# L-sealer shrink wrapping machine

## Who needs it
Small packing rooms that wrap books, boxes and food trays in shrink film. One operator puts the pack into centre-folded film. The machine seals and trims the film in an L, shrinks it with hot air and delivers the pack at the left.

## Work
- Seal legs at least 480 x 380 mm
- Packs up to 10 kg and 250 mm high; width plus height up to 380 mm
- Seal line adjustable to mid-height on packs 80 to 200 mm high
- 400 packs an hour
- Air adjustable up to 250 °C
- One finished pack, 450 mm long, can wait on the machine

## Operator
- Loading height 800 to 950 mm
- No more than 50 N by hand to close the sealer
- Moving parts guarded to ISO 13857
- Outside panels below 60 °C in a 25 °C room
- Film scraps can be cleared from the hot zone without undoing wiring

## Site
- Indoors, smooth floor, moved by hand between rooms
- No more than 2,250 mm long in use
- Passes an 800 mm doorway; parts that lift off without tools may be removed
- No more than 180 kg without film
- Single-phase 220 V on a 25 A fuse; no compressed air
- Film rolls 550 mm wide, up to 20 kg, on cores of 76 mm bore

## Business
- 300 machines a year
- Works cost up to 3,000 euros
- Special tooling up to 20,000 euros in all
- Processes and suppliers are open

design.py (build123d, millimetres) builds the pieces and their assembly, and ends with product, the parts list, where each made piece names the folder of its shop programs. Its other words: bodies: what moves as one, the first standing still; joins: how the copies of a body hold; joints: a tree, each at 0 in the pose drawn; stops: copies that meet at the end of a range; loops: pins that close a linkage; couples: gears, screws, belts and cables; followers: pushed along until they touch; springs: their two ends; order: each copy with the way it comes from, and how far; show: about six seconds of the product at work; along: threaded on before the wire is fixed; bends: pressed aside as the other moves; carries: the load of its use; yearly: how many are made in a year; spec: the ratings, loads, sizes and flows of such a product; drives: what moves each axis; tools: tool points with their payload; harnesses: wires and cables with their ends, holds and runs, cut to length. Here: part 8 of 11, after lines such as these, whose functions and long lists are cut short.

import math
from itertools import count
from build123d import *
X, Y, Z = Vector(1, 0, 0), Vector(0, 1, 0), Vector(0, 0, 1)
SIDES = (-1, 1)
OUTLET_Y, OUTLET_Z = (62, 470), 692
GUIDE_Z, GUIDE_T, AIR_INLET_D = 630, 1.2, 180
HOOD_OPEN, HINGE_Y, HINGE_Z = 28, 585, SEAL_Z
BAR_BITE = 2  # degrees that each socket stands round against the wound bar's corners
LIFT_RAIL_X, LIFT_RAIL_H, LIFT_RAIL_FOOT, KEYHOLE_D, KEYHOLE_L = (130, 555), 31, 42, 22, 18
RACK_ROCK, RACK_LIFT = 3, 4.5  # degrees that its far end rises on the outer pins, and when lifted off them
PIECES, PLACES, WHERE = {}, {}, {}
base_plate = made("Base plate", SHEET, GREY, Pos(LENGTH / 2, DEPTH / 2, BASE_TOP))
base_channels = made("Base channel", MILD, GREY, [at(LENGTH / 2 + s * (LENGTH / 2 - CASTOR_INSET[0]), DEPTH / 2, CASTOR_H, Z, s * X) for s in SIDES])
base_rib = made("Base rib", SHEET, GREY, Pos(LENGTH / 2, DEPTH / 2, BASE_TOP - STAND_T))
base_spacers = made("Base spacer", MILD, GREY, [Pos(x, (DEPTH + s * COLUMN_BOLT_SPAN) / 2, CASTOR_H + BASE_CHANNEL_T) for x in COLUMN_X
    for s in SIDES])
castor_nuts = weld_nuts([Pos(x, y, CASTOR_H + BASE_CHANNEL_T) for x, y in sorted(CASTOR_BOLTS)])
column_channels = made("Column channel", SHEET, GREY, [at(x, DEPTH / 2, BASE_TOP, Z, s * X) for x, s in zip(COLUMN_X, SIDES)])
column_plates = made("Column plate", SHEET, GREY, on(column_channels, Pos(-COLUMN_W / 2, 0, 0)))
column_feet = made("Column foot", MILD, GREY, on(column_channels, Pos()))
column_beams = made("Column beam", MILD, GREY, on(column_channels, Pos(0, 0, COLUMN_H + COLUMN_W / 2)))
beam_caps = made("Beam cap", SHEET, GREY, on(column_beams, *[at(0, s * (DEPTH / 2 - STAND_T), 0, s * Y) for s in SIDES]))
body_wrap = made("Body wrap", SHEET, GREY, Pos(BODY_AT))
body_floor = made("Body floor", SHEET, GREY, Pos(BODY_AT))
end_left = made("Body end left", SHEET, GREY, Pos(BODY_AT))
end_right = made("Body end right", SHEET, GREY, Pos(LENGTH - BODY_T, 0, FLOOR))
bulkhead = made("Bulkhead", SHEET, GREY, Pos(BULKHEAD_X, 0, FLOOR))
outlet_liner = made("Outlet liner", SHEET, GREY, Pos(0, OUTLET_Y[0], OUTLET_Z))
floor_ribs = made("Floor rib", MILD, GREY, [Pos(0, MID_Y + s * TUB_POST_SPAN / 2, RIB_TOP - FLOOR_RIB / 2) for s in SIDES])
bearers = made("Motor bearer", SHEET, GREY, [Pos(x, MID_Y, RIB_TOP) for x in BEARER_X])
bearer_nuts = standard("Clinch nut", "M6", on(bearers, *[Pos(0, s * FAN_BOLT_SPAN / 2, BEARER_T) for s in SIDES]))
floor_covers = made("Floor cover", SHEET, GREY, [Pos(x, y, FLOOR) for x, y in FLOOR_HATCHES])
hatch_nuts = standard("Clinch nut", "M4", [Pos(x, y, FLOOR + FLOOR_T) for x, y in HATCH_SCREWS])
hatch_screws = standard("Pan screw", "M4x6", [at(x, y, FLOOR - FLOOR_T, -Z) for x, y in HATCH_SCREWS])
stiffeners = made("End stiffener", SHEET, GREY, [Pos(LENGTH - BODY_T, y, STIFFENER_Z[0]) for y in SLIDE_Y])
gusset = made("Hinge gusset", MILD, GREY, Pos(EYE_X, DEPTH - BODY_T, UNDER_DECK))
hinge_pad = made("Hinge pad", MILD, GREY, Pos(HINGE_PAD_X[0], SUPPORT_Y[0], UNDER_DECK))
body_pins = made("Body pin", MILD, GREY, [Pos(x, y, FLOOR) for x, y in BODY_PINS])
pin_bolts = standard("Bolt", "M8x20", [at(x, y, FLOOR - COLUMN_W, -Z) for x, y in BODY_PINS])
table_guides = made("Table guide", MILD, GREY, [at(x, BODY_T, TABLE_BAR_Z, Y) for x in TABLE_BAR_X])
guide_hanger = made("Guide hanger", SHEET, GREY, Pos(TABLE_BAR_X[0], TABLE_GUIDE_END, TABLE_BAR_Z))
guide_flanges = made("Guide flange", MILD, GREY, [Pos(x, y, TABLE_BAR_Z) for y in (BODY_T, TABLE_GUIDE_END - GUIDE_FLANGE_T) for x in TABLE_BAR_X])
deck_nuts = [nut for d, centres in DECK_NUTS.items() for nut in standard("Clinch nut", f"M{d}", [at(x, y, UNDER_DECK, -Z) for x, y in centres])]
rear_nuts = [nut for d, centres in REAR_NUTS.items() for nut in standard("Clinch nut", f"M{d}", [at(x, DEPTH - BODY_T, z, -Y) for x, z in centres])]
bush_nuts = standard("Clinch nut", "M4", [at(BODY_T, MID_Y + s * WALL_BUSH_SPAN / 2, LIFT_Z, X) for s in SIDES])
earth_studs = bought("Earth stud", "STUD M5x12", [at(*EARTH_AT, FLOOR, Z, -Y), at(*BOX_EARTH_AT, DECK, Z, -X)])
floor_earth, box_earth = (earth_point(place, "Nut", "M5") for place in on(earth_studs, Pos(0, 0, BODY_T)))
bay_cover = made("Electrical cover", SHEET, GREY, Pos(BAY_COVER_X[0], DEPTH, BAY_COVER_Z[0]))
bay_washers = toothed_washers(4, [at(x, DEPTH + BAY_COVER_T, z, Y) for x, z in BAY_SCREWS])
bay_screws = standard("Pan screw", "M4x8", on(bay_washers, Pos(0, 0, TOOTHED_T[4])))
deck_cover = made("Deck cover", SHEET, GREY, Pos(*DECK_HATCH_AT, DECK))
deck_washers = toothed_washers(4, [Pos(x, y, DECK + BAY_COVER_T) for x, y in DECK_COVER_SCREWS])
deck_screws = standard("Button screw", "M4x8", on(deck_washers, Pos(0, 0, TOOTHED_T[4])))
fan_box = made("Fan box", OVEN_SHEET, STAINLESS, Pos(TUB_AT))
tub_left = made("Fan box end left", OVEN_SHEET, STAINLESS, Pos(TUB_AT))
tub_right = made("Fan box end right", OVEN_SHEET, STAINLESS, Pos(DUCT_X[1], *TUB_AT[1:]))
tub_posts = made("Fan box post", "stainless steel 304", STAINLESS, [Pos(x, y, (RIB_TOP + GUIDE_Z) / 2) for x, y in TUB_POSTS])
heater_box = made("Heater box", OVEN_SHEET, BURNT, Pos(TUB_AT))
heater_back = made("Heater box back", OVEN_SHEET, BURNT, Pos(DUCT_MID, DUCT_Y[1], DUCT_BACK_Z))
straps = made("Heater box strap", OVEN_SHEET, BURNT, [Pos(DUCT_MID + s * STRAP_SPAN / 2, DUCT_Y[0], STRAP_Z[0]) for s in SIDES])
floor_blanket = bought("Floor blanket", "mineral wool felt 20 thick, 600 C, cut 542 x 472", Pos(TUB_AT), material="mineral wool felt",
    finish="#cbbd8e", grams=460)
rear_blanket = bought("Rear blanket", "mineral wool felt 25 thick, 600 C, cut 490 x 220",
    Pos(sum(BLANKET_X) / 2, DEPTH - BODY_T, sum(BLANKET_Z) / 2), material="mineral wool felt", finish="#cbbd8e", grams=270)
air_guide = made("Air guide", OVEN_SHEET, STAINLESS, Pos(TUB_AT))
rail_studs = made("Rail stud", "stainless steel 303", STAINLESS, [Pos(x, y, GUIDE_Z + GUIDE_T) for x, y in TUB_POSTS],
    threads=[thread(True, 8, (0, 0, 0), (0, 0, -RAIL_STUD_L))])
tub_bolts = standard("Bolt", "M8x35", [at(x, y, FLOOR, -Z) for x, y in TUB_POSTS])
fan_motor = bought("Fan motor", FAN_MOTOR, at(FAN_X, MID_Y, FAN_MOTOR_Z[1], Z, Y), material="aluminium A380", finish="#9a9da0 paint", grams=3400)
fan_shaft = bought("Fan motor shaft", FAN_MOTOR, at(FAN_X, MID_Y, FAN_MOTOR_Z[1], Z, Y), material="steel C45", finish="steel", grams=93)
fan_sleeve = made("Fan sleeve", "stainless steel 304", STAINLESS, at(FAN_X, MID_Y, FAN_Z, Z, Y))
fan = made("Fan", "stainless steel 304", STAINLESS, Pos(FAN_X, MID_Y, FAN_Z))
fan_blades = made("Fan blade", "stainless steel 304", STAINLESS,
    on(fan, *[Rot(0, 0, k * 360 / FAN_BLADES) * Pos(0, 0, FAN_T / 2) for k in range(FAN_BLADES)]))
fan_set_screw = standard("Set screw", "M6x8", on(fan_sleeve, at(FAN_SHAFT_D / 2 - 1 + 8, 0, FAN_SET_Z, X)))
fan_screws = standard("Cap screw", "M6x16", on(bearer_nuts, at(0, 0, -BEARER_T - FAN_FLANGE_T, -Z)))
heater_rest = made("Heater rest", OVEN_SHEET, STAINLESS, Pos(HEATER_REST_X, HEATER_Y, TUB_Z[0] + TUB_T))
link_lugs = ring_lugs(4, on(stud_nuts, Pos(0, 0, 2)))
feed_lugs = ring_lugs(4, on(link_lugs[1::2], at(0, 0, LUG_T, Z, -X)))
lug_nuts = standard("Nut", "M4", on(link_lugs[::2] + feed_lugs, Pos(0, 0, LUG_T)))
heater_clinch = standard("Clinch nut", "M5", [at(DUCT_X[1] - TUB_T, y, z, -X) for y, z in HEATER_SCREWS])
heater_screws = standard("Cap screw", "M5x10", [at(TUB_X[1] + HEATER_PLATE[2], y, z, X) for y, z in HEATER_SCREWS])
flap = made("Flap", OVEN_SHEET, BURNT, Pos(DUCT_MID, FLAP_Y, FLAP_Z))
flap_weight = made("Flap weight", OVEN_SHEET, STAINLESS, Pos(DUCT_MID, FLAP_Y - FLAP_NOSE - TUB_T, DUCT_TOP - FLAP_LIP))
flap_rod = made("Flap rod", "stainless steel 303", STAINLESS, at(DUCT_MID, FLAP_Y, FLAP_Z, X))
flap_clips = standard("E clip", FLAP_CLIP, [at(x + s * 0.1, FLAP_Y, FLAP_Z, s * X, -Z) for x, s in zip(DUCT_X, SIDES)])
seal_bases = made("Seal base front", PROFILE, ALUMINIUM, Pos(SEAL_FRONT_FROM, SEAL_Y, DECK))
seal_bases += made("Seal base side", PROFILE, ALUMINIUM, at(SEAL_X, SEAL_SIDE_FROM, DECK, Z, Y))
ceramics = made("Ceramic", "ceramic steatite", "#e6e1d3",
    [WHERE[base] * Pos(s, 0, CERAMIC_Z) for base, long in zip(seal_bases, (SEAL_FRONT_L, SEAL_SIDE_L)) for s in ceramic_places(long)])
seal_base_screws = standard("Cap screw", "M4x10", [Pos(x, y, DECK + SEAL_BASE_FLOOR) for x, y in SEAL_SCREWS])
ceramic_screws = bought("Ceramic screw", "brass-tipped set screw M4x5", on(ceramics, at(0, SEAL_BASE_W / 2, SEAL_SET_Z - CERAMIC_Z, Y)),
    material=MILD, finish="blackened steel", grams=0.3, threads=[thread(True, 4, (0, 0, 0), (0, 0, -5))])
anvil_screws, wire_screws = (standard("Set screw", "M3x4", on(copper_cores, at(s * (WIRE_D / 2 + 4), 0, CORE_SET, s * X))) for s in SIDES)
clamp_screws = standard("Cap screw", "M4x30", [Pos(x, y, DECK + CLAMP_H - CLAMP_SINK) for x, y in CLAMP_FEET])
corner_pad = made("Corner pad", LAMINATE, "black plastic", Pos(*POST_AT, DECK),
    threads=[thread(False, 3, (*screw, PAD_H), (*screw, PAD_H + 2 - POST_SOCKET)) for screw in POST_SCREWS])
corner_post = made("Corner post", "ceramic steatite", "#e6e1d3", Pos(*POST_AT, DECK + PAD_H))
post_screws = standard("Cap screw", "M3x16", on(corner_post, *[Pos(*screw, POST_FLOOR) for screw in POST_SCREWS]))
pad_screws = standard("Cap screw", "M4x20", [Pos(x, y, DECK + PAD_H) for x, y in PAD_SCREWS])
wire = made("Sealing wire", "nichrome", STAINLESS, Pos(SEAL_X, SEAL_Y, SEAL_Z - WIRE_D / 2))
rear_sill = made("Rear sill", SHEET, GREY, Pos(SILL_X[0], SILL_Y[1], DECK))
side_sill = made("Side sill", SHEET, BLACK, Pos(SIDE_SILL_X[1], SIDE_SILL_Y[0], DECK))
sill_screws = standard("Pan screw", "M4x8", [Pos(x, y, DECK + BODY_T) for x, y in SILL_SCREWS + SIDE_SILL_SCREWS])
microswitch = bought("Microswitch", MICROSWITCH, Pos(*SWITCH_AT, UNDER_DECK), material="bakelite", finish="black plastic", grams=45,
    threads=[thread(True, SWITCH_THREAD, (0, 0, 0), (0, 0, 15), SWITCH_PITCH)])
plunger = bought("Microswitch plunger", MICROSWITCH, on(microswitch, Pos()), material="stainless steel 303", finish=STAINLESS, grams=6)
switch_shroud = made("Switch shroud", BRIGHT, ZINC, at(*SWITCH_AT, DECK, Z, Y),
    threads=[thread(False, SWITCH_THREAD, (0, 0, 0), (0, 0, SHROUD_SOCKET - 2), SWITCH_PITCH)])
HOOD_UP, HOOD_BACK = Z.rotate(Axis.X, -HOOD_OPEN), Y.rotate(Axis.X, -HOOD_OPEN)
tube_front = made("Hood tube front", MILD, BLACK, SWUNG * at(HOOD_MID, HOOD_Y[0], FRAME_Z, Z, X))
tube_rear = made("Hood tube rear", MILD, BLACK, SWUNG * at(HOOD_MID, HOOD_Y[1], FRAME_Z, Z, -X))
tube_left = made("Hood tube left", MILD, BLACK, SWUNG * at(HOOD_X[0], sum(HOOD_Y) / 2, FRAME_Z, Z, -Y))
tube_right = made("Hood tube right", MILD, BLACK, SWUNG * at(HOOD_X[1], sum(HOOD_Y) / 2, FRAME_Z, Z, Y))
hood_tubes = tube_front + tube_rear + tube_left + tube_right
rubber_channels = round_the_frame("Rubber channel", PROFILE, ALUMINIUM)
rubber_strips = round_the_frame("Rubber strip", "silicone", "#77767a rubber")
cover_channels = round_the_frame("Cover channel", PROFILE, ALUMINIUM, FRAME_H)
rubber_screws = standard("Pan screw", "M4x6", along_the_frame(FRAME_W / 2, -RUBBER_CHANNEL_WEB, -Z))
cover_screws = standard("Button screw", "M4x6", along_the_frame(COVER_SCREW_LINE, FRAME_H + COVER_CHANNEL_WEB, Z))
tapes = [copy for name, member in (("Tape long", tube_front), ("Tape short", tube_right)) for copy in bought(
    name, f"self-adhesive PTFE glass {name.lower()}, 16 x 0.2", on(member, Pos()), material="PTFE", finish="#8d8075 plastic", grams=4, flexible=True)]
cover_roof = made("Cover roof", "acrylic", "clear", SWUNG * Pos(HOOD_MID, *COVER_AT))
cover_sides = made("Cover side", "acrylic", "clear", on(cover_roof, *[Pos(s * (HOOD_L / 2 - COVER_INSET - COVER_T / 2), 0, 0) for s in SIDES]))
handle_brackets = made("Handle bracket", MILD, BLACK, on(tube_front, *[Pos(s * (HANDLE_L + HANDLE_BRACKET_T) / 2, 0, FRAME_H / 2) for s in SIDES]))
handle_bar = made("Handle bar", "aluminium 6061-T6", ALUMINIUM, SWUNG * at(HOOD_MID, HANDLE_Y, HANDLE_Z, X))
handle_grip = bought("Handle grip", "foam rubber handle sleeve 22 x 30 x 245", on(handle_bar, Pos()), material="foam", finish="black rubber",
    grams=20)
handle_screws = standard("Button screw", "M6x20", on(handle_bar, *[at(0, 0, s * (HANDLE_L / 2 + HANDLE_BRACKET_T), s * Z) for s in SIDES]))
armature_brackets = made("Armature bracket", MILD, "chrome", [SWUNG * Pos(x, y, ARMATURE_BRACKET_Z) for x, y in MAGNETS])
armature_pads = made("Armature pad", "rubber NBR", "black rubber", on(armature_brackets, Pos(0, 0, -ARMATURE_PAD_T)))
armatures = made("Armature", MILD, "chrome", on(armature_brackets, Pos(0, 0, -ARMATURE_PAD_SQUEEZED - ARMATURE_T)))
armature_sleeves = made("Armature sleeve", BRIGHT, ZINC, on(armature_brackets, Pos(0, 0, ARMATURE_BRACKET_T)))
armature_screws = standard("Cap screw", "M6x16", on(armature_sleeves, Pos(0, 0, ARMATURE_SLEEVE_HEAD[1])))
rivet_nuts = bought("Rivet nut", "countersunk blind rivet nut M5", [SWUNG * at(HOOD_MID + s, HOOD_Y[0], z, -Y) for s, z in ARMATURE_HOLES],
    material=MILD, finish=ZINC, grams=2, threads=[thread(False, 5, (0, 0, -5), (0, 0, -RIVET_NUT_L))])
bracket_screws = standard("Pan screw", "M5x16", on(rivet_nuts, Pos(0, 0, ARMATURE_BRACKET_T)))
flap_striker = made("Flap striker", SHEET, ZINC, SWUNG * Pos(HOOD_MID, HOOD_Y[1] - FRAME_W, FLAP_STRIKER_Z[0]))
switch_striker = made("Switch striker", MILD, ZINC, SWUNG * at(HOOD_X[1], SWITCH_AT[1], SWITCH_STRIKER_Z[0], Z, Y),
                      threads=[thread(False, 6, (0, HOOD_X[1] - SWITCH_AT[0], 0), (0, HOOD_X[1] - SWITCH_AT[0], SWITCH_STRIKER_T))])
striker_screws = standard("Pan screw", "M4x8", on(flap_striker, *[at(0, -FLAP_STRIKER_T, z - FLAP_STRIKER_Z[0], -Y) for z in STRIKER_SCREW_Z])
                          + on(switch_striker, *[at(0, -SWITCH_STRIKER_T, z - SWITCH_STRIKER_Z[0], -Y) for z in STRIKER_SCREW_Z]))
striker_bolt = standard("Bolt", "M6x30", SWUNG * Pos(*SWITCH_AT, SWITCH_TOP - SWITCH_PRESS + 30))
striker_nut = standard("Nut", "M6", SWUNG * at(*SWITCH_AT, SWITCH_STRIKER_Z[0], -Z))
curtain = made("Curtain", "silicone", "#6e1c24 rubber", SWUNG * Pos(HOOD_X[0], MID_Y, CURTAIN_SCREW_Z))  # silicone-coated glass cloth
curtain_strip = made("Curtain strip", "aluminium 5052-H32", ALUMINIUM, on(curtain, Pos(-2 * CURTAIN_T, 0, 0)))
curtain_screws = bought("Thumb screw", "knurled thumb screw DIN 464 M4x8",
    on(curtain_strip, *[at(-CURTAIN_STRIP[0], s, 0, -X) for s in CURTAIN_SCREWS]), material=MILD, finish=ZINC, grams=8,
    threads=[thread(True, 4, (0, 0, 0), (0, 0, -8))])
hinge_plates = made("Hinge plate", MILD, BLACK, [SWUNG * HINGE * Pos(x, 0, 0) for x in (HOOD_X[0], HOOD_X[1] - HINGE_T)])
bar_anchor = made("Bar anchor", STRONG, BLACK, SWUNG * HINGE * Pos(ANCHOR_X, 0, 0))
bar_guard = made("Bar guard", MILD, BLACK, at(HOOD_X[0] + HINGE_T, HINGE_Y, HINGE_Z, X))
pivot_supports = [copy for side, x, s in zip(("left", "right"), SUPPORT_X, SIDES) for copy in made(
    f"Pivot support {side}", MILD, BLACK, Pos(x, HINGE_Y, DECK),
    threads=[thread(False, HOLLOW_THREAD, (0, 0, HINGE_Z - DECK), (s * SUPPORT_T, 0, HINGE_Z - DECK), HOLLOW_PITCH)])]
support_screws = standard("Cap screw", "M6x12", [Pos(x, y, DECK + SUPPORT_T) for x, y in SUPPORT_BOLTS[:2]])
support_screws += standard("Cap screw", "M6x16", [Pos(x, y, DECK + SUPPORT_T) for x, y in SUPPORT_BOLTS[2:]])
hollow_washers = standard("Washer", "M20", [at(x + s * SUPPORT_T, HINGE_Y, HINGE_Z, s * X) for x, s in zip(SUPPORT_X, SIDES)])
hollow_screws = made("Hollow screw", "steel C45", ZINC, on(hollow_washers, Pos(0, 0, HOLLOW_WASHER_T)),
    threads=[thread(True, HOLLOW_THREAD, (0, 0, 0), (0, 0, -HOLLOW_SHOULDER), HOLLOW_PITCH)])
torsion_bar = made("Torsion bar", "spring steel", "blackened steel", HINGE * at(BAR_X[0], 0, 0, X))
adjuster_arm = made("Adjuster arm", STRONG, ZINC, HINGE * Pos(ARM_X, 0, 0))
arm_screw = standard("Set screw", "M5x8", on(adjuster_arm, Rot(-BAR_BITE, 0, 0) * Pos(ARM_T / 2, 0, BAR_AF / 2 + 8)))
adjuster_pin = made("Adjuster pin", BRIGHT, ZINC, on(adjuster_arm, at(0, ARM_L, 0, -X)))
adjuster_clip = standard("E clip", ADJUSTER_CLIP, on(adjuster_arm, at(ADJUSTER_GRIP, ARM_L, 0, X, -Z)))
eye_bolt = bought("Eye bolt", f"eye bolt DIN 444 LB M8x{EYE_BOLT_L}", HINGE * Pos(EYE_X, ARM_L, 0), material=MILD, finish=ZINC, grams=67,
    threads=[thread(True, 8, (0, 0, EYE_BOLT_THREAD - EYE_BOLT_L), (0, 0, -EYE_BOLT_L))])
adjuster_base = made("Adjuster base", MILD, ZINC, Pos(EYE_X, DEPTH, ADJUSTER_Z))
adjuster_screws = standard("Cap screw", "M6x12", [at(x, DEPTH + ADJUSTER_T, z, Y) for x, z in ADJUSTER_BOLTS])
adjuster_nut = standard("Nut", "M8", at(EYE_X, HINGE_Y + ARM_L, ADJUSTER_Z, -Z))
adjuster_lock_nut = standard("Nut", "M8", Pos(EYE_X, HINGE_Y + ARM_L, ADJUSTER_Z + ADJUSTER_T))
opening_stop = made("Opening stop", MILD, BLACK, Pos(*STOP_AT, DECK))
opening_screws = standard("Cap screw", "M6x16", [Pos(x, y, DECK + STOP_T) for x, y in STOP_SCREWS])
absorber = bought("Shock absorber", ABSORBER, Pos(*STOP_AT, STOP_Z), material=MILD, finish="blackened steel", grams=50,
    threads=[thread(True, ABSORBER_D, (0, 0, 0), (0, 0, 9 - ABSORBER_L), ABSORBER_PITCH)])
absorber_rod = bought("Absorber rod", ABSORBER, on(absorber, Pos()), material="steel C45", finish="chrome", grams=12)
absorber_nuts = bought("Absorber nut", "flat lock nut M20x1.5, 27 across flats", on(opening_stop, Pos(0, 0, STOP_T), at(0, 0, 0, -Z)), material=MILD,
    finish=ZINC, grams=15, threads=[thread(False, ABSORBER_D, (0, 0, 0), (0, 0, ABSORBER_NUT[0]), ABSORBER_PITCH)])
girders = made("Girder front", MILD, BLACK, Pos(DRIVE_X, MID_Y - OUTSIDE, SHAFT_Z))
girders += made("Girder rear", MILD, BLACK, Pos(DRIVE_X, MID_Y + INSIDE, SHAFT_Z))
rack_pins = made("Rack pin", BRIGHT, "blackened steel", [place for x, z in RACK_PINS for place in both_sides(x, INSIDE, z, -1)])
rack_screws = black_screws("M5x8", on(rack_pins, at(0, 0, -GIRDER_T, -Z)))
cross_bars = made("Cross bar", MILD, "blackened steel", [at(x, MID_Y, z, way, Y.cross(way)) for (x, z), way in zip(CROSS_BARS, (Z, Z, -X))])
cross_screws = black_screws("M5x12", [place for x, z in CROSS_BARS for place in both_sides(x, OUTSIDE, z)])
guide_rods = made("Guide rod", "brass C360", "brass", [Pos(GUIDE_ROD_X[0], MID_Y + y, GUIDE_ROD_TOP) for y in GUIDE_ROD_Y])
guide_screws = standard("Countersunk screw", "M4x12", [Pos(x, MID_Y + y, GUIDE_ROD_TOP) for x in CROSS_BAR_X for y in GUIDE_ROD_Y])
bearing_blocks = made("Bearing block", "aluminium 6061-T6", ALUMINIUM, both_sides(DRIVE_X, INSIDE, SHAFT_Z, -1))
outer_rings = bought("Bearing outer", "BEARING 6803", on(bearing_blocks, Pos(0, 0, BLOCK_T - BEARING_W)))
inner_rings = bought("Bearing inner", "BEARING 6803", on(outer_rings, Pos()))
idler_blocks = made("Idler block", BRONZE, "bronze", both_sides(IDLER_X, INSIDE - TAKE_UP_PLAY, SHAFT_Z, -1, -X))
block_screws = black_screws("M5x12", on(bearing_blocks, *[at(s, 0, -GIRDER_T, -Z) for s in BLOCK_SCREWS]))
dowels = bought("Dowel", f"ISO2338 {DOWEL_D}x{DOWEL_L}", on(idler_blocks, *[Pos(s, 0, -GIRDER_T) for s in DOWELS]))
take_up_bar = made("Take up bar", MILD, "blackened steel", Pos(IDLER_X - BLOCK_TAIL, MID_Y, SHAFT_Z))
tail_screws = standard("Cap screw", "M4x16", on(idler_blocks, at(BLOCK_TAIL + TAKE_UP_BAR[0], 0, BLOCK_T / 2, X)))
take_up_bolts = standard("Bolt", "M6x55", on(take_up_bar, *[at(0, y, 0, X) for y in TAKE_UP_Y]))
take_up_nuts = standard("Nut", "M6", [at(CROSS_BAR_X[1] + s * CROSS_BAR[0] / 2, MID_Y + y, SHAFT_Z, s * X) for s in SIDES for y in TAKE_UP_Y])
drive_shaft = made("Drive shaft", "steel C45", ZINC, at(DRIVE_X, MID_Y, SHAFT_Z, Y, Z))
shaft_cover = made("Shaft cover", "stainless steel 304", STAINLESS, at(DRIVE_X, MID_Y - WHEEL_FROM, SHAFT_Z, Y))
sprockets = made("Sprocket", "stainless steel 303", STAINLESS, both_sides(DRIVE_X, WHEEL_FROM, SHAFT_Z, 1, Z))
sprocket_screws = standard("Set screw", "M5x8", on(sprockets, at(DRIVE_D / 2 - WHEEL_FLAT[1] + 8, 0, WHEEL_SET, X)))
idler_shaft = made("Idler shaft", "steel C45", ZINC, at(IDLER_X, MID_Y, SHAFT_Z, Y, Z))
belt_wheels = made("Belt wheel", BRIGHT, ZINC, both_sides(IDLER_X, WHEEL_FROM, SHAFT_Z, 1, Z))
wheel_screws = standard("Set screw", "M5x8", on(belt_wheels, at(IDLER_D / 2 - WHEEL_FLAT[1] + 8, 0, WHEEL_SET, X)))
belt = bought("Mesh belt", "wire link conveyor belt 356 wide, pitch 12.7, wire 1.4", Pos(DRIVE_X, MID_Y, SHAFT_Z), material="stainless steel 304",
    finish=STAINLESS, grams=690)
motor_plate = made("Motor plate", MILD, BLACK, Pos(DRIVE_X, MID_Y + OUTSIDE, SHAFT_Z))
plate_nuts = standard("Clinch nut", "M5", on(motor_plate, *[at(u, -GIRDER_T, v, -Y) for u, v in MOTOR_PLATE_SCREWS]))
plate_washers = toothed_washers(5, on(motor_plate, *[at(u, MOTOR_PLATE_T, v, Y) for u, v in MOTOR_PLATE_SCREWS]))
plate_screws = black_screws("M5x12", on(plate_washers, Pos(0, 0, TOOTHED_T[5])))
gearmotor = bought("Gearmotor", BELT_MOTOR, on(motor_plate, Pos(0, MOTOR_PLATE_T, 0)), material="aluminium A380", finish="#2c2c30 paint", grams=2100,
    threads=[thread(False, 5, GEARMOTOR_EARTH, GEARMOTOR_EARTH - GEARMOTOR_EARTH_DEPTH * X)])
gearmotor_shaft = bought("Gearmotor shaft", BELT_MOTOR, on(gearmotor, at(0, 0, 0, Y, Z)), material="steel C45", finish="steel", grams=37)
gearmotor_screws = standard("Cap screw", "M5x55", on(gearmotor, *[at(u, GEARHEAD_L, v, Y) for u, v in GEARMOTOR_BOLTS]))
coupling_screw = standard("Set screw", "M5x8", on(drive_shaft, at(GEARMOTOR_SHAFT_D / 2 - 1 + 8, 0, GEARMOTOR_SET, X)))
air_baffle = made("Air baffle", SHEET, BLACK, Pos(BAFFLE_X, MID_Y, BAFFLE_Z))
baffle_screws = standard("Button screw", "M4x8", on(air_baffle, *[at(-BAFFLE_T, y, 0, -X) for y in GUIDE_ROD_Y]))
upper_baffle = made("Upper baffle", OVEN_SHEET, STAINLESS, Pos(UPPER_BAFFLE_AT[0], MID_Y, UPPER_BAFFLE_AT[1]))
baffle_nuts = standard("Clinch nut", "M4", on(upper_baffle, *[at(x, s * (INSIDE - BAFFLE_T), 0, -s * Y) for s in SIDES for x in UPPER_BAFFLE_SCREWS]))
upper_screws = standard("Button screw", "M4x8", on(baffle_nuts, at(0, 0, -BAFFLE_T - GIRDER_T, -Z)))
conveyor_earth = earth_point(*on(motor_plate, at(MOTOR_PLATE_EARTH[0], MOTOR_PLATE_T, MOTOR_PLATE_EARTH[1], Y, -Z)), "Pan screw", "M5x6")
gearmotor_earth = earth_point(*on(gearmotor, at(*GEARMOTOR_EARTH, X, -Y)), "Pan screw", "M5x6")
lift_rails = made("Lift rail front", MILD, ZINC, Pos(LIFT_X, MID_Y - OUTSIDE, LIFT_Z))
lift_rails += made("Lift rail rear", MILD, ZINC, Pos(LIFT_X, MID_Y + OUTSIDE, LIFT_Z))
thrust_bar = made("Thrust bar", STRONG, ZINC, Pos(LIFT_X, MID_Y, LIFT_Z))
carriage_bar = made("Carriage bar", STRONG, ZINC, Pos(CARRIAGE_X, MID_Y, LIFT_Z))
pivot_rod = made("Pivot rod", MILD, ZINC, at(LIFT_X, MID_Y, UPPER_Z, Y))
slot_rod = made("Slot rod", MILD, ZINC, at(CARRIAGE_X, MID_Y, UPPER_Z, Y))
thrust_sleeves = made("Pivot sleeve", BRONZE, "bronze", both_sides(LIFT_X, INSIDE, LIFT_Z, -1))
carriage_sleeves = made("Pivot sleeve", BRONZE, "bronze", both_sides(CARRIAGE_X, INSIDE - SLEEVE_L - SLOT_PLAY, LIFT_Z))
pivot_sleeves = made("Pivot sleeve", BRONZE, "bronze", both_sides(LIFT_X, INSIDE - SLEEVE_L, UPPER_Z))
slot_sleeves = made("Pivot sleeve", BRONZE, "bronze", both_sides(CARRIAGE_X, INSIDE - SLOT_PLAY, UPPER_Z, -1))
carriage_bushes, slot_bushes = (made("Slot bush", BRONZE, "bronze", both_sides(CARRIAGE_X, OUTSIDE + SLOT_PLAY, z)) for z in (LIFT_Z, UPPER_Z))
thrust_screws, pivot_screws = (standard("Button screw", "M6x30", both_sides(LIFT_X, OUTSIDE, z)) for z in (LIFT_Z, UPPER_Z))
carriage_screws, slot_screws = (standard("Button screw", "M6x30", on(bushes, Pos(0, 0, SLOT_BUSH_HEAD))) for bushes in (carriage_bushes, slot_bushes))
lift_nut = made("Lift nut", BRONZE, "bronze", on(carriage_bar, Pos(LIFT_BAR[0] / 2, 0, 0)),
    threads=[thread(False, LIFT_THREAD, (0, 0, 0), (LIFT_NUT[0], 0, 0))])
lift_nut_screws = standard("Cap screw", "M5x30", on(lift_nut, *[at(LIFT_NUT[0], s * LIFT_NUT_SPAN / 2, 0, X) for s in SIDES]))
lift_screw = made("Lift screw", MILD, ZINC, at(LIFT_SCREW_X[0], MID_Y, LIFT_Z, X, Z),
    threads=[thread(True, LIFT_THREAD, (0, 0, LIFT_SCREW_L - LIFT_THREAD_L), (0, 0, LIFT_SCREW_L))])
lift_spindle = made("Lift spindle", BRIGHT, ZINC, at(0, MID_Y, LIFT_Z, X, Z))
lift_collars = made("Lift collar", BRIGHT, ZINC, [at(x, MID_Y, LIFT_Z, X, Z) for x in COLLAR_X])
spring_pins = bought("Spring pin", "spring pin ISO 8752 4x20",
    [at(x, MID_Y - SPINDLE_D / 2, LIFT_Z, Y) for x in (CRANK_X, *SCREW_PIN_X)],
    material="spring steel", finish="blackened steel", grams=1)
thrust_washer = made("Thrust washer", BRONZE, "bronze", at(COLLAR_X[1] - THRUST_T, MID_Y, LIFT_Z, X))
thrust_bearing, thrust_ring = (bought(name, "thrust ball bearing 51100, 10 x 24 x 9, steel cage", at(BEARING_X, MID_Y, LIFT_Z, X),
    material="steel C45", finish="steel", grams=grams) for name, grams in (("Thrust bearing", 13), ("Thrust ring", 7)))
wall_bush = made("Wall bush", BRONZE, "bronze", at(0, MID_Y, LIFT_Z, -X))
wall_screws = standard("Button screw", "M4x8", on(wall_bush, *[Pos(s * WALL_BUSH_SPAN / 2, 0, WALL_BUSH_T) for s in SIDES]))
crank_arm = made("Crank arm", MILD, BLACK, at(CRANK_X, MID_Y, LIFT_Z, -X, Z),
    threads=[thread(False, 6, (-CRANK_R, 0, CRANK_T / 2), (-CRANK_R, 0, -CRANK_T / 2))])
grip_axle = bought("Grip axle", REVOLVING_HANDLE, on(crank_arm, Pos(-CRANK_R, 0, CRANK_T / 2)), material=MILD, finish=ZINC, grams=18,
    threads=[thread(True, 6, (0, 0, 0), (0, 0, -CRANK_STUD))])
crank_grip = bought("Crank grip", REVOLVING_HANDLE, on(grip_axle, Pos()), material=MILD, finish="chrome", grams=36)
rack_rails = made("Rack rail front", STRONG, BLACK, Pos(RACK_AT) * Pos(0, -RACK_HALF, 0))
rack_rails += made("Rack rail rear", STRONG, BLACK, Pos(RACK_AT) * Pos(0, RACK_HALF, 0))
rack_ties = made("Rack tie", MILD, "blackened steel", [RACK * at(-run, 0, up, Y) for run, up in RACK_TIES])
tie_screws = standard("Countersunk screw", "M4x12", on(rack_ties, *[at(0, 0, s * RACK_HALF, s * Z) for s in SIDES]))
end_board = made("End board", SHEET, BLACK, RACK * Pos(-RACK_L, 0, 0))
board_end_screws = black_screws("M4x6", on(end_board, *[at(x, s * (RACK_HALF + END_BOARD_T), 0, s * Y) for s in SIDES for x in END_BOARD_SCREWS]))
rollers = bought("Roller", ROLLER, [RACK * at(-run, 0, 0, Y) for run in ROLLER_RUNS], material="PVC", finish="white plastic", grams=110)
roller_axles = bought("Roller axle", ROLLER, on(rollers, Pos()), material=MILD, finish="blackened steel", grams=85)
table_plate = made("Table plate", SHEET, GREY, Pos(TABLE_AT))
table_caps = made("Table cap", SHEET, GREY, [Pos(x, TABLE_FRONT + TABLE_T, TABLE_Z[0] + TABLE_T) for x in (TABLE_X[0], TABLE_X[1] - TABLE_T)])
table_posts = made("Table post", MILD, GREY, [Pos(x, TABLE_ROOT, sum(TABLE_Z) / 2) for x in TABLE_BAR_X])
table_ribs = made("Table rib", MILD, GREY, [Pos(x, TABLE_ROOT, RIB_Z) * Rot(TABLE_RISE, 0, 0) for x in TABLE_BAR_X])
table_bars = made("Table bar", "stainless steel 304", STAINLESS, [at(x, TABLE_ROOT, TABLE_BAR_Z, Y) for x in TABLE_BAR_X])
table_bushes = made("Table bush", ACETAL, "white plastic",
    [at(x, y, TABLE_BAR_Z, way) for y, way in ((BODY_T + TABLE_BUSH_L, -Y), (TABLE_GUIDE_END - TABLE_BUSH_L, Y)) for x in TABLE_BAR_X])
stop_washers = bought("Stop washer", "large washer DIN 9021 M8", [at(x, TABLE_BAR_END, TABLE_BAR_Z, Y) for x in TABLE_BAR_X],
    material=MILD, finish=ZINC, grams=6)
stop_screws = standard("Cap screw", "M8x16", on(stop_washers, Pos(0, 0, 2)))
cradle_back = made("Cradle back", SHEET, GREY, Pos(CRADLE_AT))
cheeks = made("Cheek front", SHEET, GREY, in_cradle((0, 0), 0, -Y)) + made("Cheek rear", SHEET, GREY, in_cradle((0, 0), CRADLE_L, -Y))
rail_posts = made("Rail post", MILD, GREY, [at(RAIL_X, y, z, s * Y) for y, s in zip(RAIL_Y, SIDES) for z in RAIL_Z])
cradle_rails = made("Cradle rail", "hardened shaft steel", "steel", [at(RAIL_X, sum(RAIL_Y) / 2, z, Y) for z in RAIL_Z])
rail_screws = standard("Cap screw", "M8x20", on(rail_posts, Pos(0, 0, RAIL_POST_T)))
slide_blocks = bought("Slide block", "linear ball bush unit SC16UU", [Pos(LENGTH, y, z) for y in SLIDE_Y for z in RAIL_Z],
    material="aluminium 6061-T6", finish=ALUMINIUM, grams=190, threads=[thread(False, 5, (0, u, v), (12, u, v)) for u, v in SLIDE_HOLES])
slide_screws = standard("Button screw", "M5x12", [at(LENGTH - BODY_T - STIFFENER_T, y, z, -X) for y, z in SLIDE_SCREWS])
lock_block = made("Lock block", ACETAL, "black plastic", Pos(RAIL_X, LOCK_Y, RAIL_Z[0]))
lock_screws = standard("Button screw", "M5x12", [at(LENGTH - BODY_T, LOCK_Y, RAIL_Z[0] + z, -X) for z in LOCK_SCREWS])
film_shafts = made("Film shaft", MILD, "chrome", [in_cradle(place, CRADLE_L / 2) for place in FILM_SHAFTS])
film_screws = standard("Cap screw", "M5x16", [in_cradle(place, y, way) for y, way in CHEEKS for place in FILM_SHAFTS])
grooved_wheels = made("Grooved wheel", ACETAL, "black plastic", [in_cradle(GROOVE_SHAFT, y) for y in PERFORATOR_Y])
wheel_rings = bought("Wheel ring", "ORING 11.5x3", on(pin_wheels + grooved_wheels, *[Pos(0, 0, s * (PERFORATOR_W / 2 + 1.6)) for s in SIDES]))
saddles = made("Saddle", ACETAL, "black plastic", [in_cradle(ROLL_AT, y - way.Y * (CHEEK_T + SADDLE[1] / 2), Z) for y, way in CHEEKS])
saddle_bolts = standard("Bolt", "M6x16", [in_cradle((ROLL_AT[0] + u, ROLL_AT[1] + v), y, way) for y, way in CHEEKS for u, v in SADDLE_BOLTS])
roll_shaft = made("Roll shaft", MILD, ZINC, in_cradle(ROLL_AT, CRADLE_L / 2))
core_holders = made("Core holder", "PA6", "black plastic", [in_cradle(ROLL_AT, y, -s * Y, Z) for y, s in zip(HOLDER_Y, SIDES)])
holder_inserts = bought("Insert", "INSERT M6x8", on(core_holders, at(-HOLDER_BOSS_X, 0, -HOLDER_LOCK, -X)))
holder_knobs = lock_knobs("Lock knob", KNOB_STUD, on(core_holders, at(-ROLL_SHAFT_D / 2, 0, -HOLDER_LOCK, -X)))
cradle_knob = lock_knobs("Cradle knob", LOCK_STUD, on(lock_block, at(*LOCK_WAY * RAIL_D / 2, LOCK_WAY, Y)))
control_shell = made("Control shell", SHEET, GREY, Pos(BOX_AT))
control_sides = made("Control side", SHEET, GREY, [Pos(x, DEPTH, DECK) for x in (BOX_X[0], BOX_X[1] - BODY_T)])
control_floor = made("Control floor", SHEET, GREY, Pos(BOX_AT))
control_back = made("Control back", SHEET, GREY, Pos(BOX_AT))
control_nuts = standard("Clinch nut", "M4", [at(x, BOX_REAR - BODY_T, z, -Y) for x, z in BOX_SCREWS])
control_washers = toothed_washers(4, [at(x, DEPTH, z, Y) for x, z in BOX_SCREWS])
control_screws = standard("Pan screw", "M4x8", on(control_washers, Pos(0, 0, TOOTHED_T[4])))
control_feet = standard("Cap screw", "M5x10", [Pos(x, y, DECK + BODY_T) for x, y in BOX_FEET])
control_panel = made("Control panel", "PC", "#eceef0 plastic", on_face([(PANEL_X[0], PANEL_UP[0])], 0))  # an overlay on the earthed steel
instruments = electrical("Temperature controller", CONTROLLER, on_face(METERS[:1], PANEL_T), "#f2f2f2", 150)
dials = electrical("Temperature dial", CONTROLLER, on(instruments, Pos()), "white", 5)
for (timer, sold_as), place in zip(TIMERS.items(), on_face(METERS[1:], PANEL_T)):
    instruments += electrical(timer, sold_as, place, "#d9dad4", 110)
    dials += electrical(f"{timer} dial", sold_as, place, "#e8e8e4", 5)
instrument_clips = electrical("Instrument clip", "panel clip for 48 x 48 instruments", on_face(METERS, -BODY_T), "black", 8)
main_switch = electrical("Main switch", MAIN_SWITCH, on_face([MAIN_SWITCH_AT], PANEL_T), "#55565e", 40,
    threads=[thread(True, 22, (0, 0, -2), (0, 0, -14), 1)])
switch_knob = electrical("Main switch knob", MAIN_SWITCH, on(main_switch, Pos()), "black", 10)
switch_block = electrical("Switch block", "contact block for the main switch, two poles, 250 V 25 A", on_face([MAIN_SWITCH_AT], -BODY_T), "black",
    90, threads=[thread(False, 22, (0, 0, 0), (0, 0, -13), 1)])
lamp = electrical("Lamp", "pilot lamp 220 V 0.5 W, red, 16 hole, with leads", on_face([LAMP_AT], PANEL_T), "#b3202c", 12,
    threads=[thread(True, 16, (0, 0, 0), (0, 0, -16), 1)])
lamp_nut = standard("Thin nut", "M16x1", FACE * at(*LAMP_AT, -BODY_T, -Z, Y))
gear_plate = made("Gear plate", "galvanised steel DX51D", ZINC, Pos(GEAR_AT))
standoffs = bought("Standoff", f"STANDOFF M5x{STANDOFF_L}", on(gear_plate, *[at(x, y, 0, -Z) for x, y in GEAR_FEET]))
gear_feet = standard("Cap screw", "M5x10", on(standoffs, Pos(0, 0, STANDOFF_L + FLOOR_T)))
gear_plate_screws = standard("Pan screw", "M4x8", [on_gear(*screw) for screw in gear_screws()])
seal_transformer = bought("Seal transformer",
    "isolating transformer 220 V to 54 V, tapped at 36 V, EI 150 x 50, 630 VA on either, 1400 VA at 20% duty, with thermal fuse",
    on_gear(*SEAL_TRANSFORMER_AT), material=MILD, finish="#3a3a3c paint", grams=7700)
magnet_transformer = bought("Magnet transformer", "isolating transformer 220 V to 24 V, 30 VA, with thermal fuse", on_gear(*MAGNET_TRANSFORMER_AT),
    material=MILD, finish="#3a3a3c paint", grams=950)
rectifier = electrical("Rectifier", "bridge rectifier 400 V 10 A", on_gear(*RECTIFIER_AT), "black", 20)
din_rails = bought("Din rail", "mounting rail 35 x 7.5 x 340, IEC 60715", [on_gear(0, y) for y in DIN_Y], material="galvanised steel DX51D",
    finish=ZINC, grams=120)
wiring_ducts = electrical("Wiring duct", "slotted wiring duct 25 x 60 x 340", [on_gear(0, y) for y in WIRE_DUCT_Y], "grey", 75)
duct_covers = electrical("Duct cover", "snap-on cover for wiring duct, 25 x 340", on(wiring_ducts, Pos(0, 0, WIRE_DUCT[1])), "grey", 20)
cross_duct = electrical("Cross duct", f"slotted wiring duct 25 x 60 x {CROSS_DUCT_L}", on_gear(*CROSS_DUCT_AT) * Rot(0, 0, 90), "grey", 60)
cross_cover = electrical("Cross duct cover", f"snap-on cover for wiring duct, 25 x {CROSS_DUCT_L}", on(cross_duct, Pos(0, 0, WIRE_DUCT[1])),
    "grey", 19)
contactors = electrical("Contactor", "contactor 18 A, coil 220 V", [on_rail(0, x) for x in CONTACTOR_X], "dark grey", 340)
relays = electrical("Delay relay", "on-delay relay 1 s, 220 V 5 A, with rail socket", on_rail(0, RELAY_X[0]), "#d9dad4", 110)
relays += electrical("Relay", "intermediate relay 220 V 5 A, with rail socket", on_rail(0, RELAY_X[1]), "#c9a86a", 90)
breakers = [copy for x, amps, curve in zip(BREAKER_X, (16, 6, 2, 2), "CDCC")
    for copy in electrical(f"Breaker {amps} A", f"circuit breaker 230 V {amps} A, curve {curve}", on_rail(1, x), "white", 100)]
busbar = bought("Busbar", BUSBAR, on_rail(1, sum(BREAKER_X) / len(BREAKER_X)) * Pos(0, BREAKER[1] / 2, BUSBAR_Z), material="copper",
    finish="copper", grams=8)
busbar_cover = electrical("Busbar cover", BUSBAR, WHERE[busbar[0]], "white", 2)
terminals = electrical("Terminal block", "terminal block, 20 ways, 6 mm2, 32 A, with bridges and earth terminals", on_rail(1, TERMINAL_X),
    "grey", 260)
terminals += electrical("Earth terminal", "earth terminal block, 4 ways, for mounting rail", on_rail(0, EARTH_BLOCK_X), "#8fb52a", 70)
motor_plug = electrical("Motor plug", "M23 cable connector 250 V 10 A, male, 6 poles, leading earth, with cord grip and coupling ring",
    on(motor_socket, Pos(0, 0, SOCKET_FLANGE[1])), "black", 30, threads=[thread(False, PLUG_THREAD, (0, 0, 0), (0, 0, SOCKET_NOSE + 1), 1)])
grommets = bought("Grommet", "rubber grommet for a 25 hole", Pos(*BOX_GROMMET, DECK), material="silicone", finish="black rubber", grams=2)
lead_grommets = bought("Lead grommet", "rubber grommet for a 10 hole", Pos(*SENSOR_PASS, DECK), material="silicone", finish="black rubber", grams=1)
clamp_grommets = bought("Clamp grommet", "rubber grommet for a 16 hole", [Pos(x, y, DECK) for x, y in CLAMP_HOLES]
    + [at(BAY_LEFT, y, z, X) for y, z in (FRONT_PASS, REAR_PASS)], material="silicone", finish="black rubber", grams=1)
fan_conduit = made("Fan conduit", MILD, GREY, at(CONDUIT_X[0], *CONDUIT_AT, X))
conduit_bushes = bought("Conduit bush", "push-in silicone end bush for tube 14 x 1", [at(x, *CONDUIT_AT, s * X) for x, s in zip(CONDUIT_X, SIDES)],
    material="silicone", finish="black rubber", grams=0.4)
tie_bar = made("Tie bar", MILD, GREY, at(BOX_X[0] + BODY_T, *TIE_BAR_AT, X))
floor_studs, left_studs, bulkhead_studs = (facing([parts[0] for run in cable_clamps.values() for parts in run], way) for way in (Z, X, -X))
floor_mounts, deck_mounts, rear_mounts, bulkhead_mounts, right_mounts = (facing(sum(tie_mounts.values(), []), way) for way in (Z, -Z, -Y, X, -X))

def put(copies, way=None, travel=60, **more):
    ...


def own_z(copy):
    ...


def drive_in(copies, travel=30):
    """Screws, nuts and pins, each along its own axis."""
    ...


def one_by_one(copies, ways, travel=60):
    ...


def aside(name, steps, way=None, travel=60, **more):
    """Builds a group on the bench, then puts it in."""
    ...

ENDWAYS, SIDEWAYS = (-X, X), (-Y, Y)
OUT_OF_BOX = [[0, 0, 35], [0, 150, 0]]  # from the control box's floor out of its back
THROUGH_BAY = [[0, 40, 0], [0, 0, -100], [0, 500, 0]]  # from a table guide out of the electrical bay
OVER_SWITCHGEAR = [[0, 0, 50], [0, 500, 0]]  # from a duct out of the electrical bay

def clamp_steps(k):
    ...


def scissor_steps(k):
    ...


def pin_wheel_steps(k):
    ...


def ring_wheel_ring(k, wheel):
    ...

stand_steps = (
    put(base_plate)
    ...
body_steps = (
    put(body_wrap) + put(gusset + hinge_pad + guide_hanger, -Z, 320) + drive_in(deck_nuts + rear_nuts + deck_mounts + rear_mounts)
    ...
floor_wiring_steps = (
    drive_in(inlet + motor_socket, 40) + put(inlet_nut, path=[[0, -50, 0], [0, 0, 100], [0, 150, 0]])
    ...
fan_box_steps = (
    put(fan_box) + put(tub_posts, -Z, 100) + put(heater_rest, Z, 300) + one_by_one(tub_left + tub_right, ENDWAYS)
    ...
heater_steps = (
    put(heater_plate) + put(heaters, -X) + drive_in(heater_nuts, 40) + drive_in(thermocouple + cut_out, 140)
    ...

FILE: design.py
oven_steps = (
    put(rear_blanket, path=[[0, -200, 0], [0, 0, 300]]) + put(floor_blanket, Z, 320)
    + aside("fan box", fan_box_steps, Z, 320) + drive_in(tub_bolts, 50)
    + put(fan_motor + fan_shaft, -Z, 100) + drive_in(fan_screws, 150)
    + aside("fan", put(fan_sleeve) + put(fan, Z) + one_by_one(fan_blades, [Plane(WHERE[blade]).x_dir for blade in fan_blades]), Z, 320)
    + drive_in(fan_set_screw, 15) + put(air_guide, Z, 300) + drive_in(rail_studs)
    + aside("heaters", heater_steps, path=[[460, 0, 0], [0, 200, 0]]) + drive_in(heater_screws)
    + drive_in(link_lugs) + drive_in(feed_lugs) + drive_in(lug_nuts)
    + aside("flap", put(flap) + put(flap_weight, -Y), Z) + put(flap_rod, -X, 620) + put(flap_clips, Z, 20)
)
drive_steps = (
    put(drive_shaft) + put(shaft_cover, Y, 330) + one_by_one(sprockets, SIDEWAYS, 110) + drive_in(sprocket_screws)
    + [step for k in range(2) for step in put([inner_rings[k], outer_rings[k]], SIDEWAYS[k])] + one_by_one(bearing_blocks, SIDEWAYS)
)
idler_steps = (
    put(idler_shaft) + one_by_one(belt_wheels, SIDEWAYS, 110) + drive_in(wheel_screws) + one_by_one(idler_blocks, SIDEWAYS)
    + put(dowels[:2], -Y) + put(dowels[2:], Y) + aside("take-up", put(take_up_bar) + drive_in(take_up_bolts, 60), -X) + drive_in(tail_screws)
    + put(take_up_nuts[2:], -X) + put(cross_bars[1:2], -X) + drive_in(take_up_nuts[:2])
)
conveyor_steps = (
    put(girders[:1]) + drive_in(rack_pins[::2]) + drive_in(rack_screws[::2])
    + put(cross_bars[::2], Y) + aside("drive shaft", drive_steps, Y) + aside("idler shaft", idler_steps, Y)
    + aside("upper baffle", put(upper_baffle) + drive_in(baffle_nuts), Z) + put(slot_bushes[:1], -Y) + put([pivot_sleeves[0]], Y)
    + aside("front scissors", scissor_steps(0) + put([thrust_sleeves[0], slot_sleeves[0]], Y) + put(carriage_sleeves[:1], -Y), Y)
    + put(thrust_bar + pivot_rod + slot_rod, Y) + aside("carriage", put(carriage_bar) + put(lift_nut, X) + drive_in(lift_nut_screws, 40), Y)
    + aside("rear scissors", scissor_steps(1) + put([thrust_sleeves[1], slot_sleeves[1]], -Y) + put([carriage_sleeves[1], pivot_sleeves[1]], Y), Y)
    + aside("rear girder", put(girders[1:]) + drive_in(plate_nuts + rack_pins[1::2]) + drive_in(rack_screws[1::2]), Y) + put(slot_bushes[1:], Y)
    + one_by_one(lift_rails, SIDEWAYS) + drive_in(carriage_bushes) + put(guide_rods, Z) + drive_in(guide_screws)
    + drive_in(cross_screws + upper_screws + block_screws + thrust_screws + pivot_screws + carriage_screws + slot_screws, 40)
    + put(motor_plate, Y) + drive_in(plate_washers) + drive_in(plate_screws) + one_by_one(conveyor_earth, [Y] * 3)
    + put(gearmotor + gearmotor_shaft, Y) + drive_in(gearmotor_screws, 140) + drive_in(coupling_screw) + one_by_one(gearmotor_earth, [X] * 3)
    + put(thrust_washer, -Z) + put(lift_collars[1:], -Z) + put(lift_screw, -X, 440) + put(thrust_bearing + thrust_ring, -X, 140)
    + put(lift_collars[:1], -X, 140) + put(spring_pins[1:], Y, 30)
)
THROUGH_OUTLET = [[-KEYHOLE_L, 0, 0], [0, 0, OUTLET_Z - GUIDE_Z + 5], [-700, 0, 0]]
UNDER_BELT = [[-3, 0, 0], [0, 0, -25], [-100, 0, 0], [0, 0, -250]]
spindle_steps = put(lift_spindle) + put(wall_bush, -X) + put(crank_arm, -X) + put(spring_pins[:1], Y) + drive_in(grip_axle + crank_grip)
seal_steps = (
    put(seal_bases + corner_pad + rear_sill, Z) + put(side_sill + corner_post, Z)
    + drive_in(seal_base_screws + pad_screws + sill_screws + post_screws, 40)
    + put(ceramics, Z) + drive_in(ceramic_screws, 10)
    + aside("wire clamp 2", clamp_steps(1), Z) + drive_in(clamp_screws[2:], 40)
    + put(wire, in_place="threaded") + drive_in(wire_screws)
    + put(microswitch + plunger, path=[[0, 0, -80], [0, 200, 0]]) + drive_in(switch_shroud)
    + put(floor_covers, -Z) + drive_in(hatch_screws)
)

hood_steps = (
    put(tube_front) + one_by_one(tube_left + tube_right + tube_rear, (-X, X, HOOD_BACK)) + put(handle_brackets, -HOOD_BACK)
    + put(hinge_plates + bar_anchor, HOOD_BACK) + put(bar_guard, HOOD_BACK) + drive_in(rivet_nuts)
    + one_by_one(rubber_channels, [-HOOD_UP] * 4) + drive_in(rubber_screws) + one_by_one(rubber_strips + tapes, [-HOOD_UP] * 6)
    + one_by_one(cover_channels, [HOOD_UP] * 4) + drive_in(cover_screws)
    + aside("handle", put(handle_bar) + put(handle_grip, X, 330), HOOD_UP) + drive_in(handle_screws)
    + put(armature_brackets, -HOOD_BACK) + drive_in(bracket_screws, 20) + put(armature_pads, -HOOD_UP) + put(armatures, -HOOD_UP)
    + drive_in(armature_sleeves) + drive_in(armature_screws)
    + put(flap_striker, -HOOD_BACK) + put(switch_striker, X) + drive_in(striker_screws) + drive_in(striker_bolt) + drive_in(striker_nut)
    + put(curtain, path=[[-20, 0, 0], list(-60 * HOOD_UP)]) + put(curtain_strip, -X) + drive_in(curtain_screws)
    + aside("cover", put(cover_roof) + one_by_one(cover_sides, ENDWAYS), HOOD_UP)
)
SLACKENED = {"at": [0, HINGE_Y, HINGE_Z], "axis": list(X), "angle": BAR_BITE}  # the arm goes on raised, and the nut draws it down
hinge_steps = (
    put(pivot_supports + opening_stop, Z) + drive_in(support_screws + opening_screws) + put(absorber + absorber_rod, Z) + drive_in(absorber_nuts)
    + aside("hood", hood_steps, Z, 150) + drive_in(hollow_washers) + drive_in(hollow_screws) + put(torsion_bar, -X, 620, turn=SLACKENED)
    + put(adjuster_base, Y) + drive_in(adjuster_screws) + aside("eye bolt", put(eye_bolt) + put(adjuster_lock_nut, -Z), Z)
    + put(adjuster_arm, -X, turn=SLACKENED) + drive_in(arm_screw) + drive_in(adjuster_pin) + put(adjuster_clip, Z, 20) + drive_in(adjuster_nut)
)
control_steps = (
    put(control_shell) + drive_in(control_nuts[1::2])
    + aside("control floor", put(control_floor) + drive_in(control_nuts[::2]) + put(earth_studs[1:], -Z), -Z)
    + one_by_one(control_sides, ENDWAYS) + put(tie_bar, Y, 100) + [step for part in box_earth for step in put([part], path=OUT_OF_BOX)]
    + drive_in(control_panel) + drive_in(instruments + dials, 80) + drive_in(main_switch + switch_knob) + drive_in(lamp, 50)
    + put(instrument_clips, -own_z(lamp[0]), 66) + put(switch_block, -own_z(lamp[0]), 15) + drive_in(lamp_nut, 42)
)
table_steps = put(table_plate) + put(table_posts, Y, 600) + put(table_ribs, Y, 600) + put(table_bars, Y, 600) + one_by_one(table_caps, ENDWAYS)
UNDER_FLANGES = [[0, 0, -100], [250, 0, 0]]
cradle_steps = (
    put(cradle_back) + put(rail_posts, -X) + one_by_one(cheeks, SIDEWAYS)
    + aside("lower rail", put(cradle_rails[:1]) + put(lock_block, -Y, 300) + one_by_one(slide_blocks[::2], SIDEWAYS, 300), -X)
    + aside("upper rail", put(cradle_rails[1:]) + one_by_one(slide_blocks[1::2], SIDEWAYS, 300), -X)
    + [step for screw in rail_screws for step in put([screw], path=[list(22 * own_z(screw)), [-60, 0, 0]])]
    + put(film_shafts[2:3], path=UNDER_FLANGES)
    + aside("pin shaft", put(film_shafts[:1]) + [step for k in range(2)
        for step in ring_wheel_ring(k, aside(f"pin wheel {k + 1}", pin_wheel_steps(k), Y, 400))], path=UNDER_FLANGES)
    + aside("grooved shaft", put(film_shafts[1:2]) + [step for k in range(2) for step in ring_wheel_ring(k + 2, put([grooved_wheels[k]], Y, 400))],
        path=UNDER_FLANGES)
    + put(film_shafts[3:], path=UNDER_FLANGES) + drive_in(film_screws)
    + put(saddles, X) + drive_in(saddle_bolts)
)
roll_steps = put(roll_shaft) + [step for k, way in enumerate(SIDEWAYS)
    for step in aside(f"core holder {k + 1}", put([core_holders[k]]) + drive_in([holder_inserts[k]]), way, 200)] + drive_in(holder_knobs)
gear_steps = (
    put(gear_plate) + put(standoffs, Z) + put(seal_transformer + magnet_transformer + rectifier + din_rails + wiring_ducts + cross_duct, Z)
    + drive_in(gear_plate_screws, 100) + put(contactors + relays + breakers + terminals, Z, 100)
    + put(busbar + busbar_cover, path=[[0, 10, 0], [0, 0, 100]])
)
rack_steps = (
    put(rack_rails[:1]) + put(rollers + roller_axles + rack_ties, Y) + put(rack_rails[1:], Y) + drive_in(tie_screws)
    + put(end_board, -X) + drive_in(board_end_screws)
)

RACK_RAISED = {"at": list(WHERE[rack_pins[2]].position), "axis": list(Y), "angle": RACK_LIFT}
order = (
    stand_steps + aside("body", body_steps, Z, 80) + drive_in(pin_bolts) + floor_wiring_steps + oven_steps
    + aside("conveyor", conveyor_steps, path=THROUGH_OUTLET) + aside("lift spindle", spindle_steps, -X, 250) + drive_in(motor_plug)
    + drive_in(wall_screws, 120) + put(belt, in_place="threaded")
    + put(air_baffle, path=UNDER_BELT) + put(baffle_screws, path=[[-20, 0, 0], [0, 0, -250]]) + seal_steps + hinge_steps
    + aside("cradle", cradle_steps, X) + put(slide_screws + lock_screws, path=[[-150, 0, 0], [0, 0, -20], [0, 700, 0]]) + drive_in(cradle_knob)
    + aside("roll shaft", roll_steps, path=[[0, 0, 30], [150, 0, 0]])
    + aside("control box", control_steps, Z) + put(control_feet, path=OUT_OF_BOX)
    + one_by_one(floor_earth, [Z] * 3, 30) + aside("switchgear", gear_steps, path=[[0, 0, 25], [0, 600, 0]]) + drive_in(gear_feet)
    + put(duct_covers + cross_cover, path=OVER_SWITCHGEAR) + put(control_back, Y) + drive_in(control_washers) + drive_in(control_screws)
    + put(deck_cover, Z) + drive_in(deck_washers) + drive_in(deck_screws)
    + aside("table", table_steps, -Y, 600) + put(stop_washers, path=THROUGH_BAY) + put(stop_screws, path=THROUGH_BAY)
    + put(bay_cover, path=[[0, 8, 0], [6, 0, 0], [0, 100, 0]]) + drive_in(bay_washers) + drive_in(bay_screws)
    + aside("rack", rack_steps, -X.rotate(Axis.Y, RACK_LIFT), 150, turn=RACK_RAISED)
)


# Joins


def joined(how, copies, *others):
    """Joins each copy to each of the others."""
    return [[copy, other, how] for copy in copies for group in others for other in group]


def paired(how, copies, others):
    return [[copy, other, how] for copy, other in zip(copies, others)]


def twice(copies):
    return [copy for copy in copies for _ in SIDES]


# Stand, body, hood frame, table, cradle and control box are MIG welded and ground; the fan box is TIG and spot welded.
welds = (
    joined("weld", hinge_pad, body_wrap, bulkhead) + joined("weld", bulkhead, body_floor) + joined("weld", floor_ribs, end_left, bulkhead)
    + joined("weld", base_channels + base_rib, base_plate) + joined("weld", guide_hanger, bulkhead, end_right)
    + paired("weld", column_plates + column_feet + column_beams, column_channels * 3)
    + joined("weld", body_floor + end_left + end_right + bulkhead + outlet_liner + gusset + guide_hanger, body_wrap) + joined("weld", bearers, floor_ribs)
    + joined("weld", stiffeners + right_mounts, end_right) + joined("weld", floor_mounts, body_floor)  # spot welded
    + joined("weld", bulkhead_mounts, bulkhead) + joined("weld", deck_mounts + rear_mounts, body_wrap)  # spot welded
    + joined("weld", floor_ribs + body_pins + end_left + end_right, body_floor) + paired("weld", guide_flanges, table_guides * 2)
    + joined("weld", tub_left + tub_right + tub_posts + heater_rest + heater_box, fan_box)
    + joined("weld", straps + heater_back, heater_box) + joined("weld", fan, fan_sleeve, fan_blades) + joined("weld", flap_weight, flap)
    + joined("weld", hood_tubes[:2], hood_tubes[2:]) + joined("weld", handle_brackets, tube_front)
    + joined("weld", hinge_plates + bar_anchor, tube_rear) + joined("weld", bar_guard, hinge_plates[:1], bar_anchor)
    + joined("weld", table_caps + table_posts + table_ribs, table_plate) + paired("weld", table_bars + table_ribs, table_posts * 2)
    + joined("weld", cheeks + rail_posts, cradle_back)
    + joined("weld", control_sides, control_shell, control_floor, tie_bar) + joined("weld", fan_conduit, body_floor)
    + paired("weld", beam_caps, twice(column_beams)) + paired("weld", base_spacers, twice(base_channels))
    + joined("weld", castor_nuts[:8], base_channels[:1]) + joined("weld", castor_nuts[8:], base_channels[1:])
)
press_fits = (
    joined("press", deck_nuts + rear_nuts, body_wrap) + joined("press", bush_nuts, end_left) + joined("press", hatch_nuts, body_floor)
    + paired("press", earth_studs, body_floor + control_floor) + paired("press", control_nuts, (control_floor + control_shell) * 2)
    + joined("press", floor_studs, body_floor) + joined("press", bulkhead_studs, bulkhead) + joined("press", left_studs, end_left)
    + joined("press", conduit_bushes, fan_conduit)
    + paired("press", table_bushes, table_guides * 2) + joined("crimp", rivet_nuts, tube_front)
    + joined("press", heater_clinch, heater_box) + paired("press", bearer_nuts, twice(bearers))
    + paired("press", outer_rings, bearing_blocks) + joined("press", inner_rings, drive_shaft) + joined("press", baffle_nuts, upper_baffle)
    + joined("press", spring_pins[:1], lift_spindle, crank_arm) + joined("press", spring_pins[1:], lift_screw)
    + paired("press", spring_pins[2:], lift_collars) + paired("press", dowels, twice(idler_blocks))
    + paired("press", holder_inserts, core_holders) + joined("press", standoffs, gear_plate)
    + joined("press", wheel_rings[:4], film_shafts[:1]) + joined("press", wheel_rings[4:], film_shafts[1:2])  # stretched on
)
catches = (
    joined("snap", grommets + lead_grommets + clamp_grommets[:2], body_wrap) + joined("snap", clamp_grommets[2:], bulkhead)
    + paired("snap", rubber_strips, rubber_channels) + paired("clamp", instrument_clips, instruments)
    + joined("snap", contactors + relays + terminals[1:], din_rails[:1]) + joined("snap", breakers + terminals[:1], din_rails[1:])
    + paired("snap", duct_covers + cross_cover, wiring_ducts + cross_duct) + joined("clamp", busbar, breakers)
)
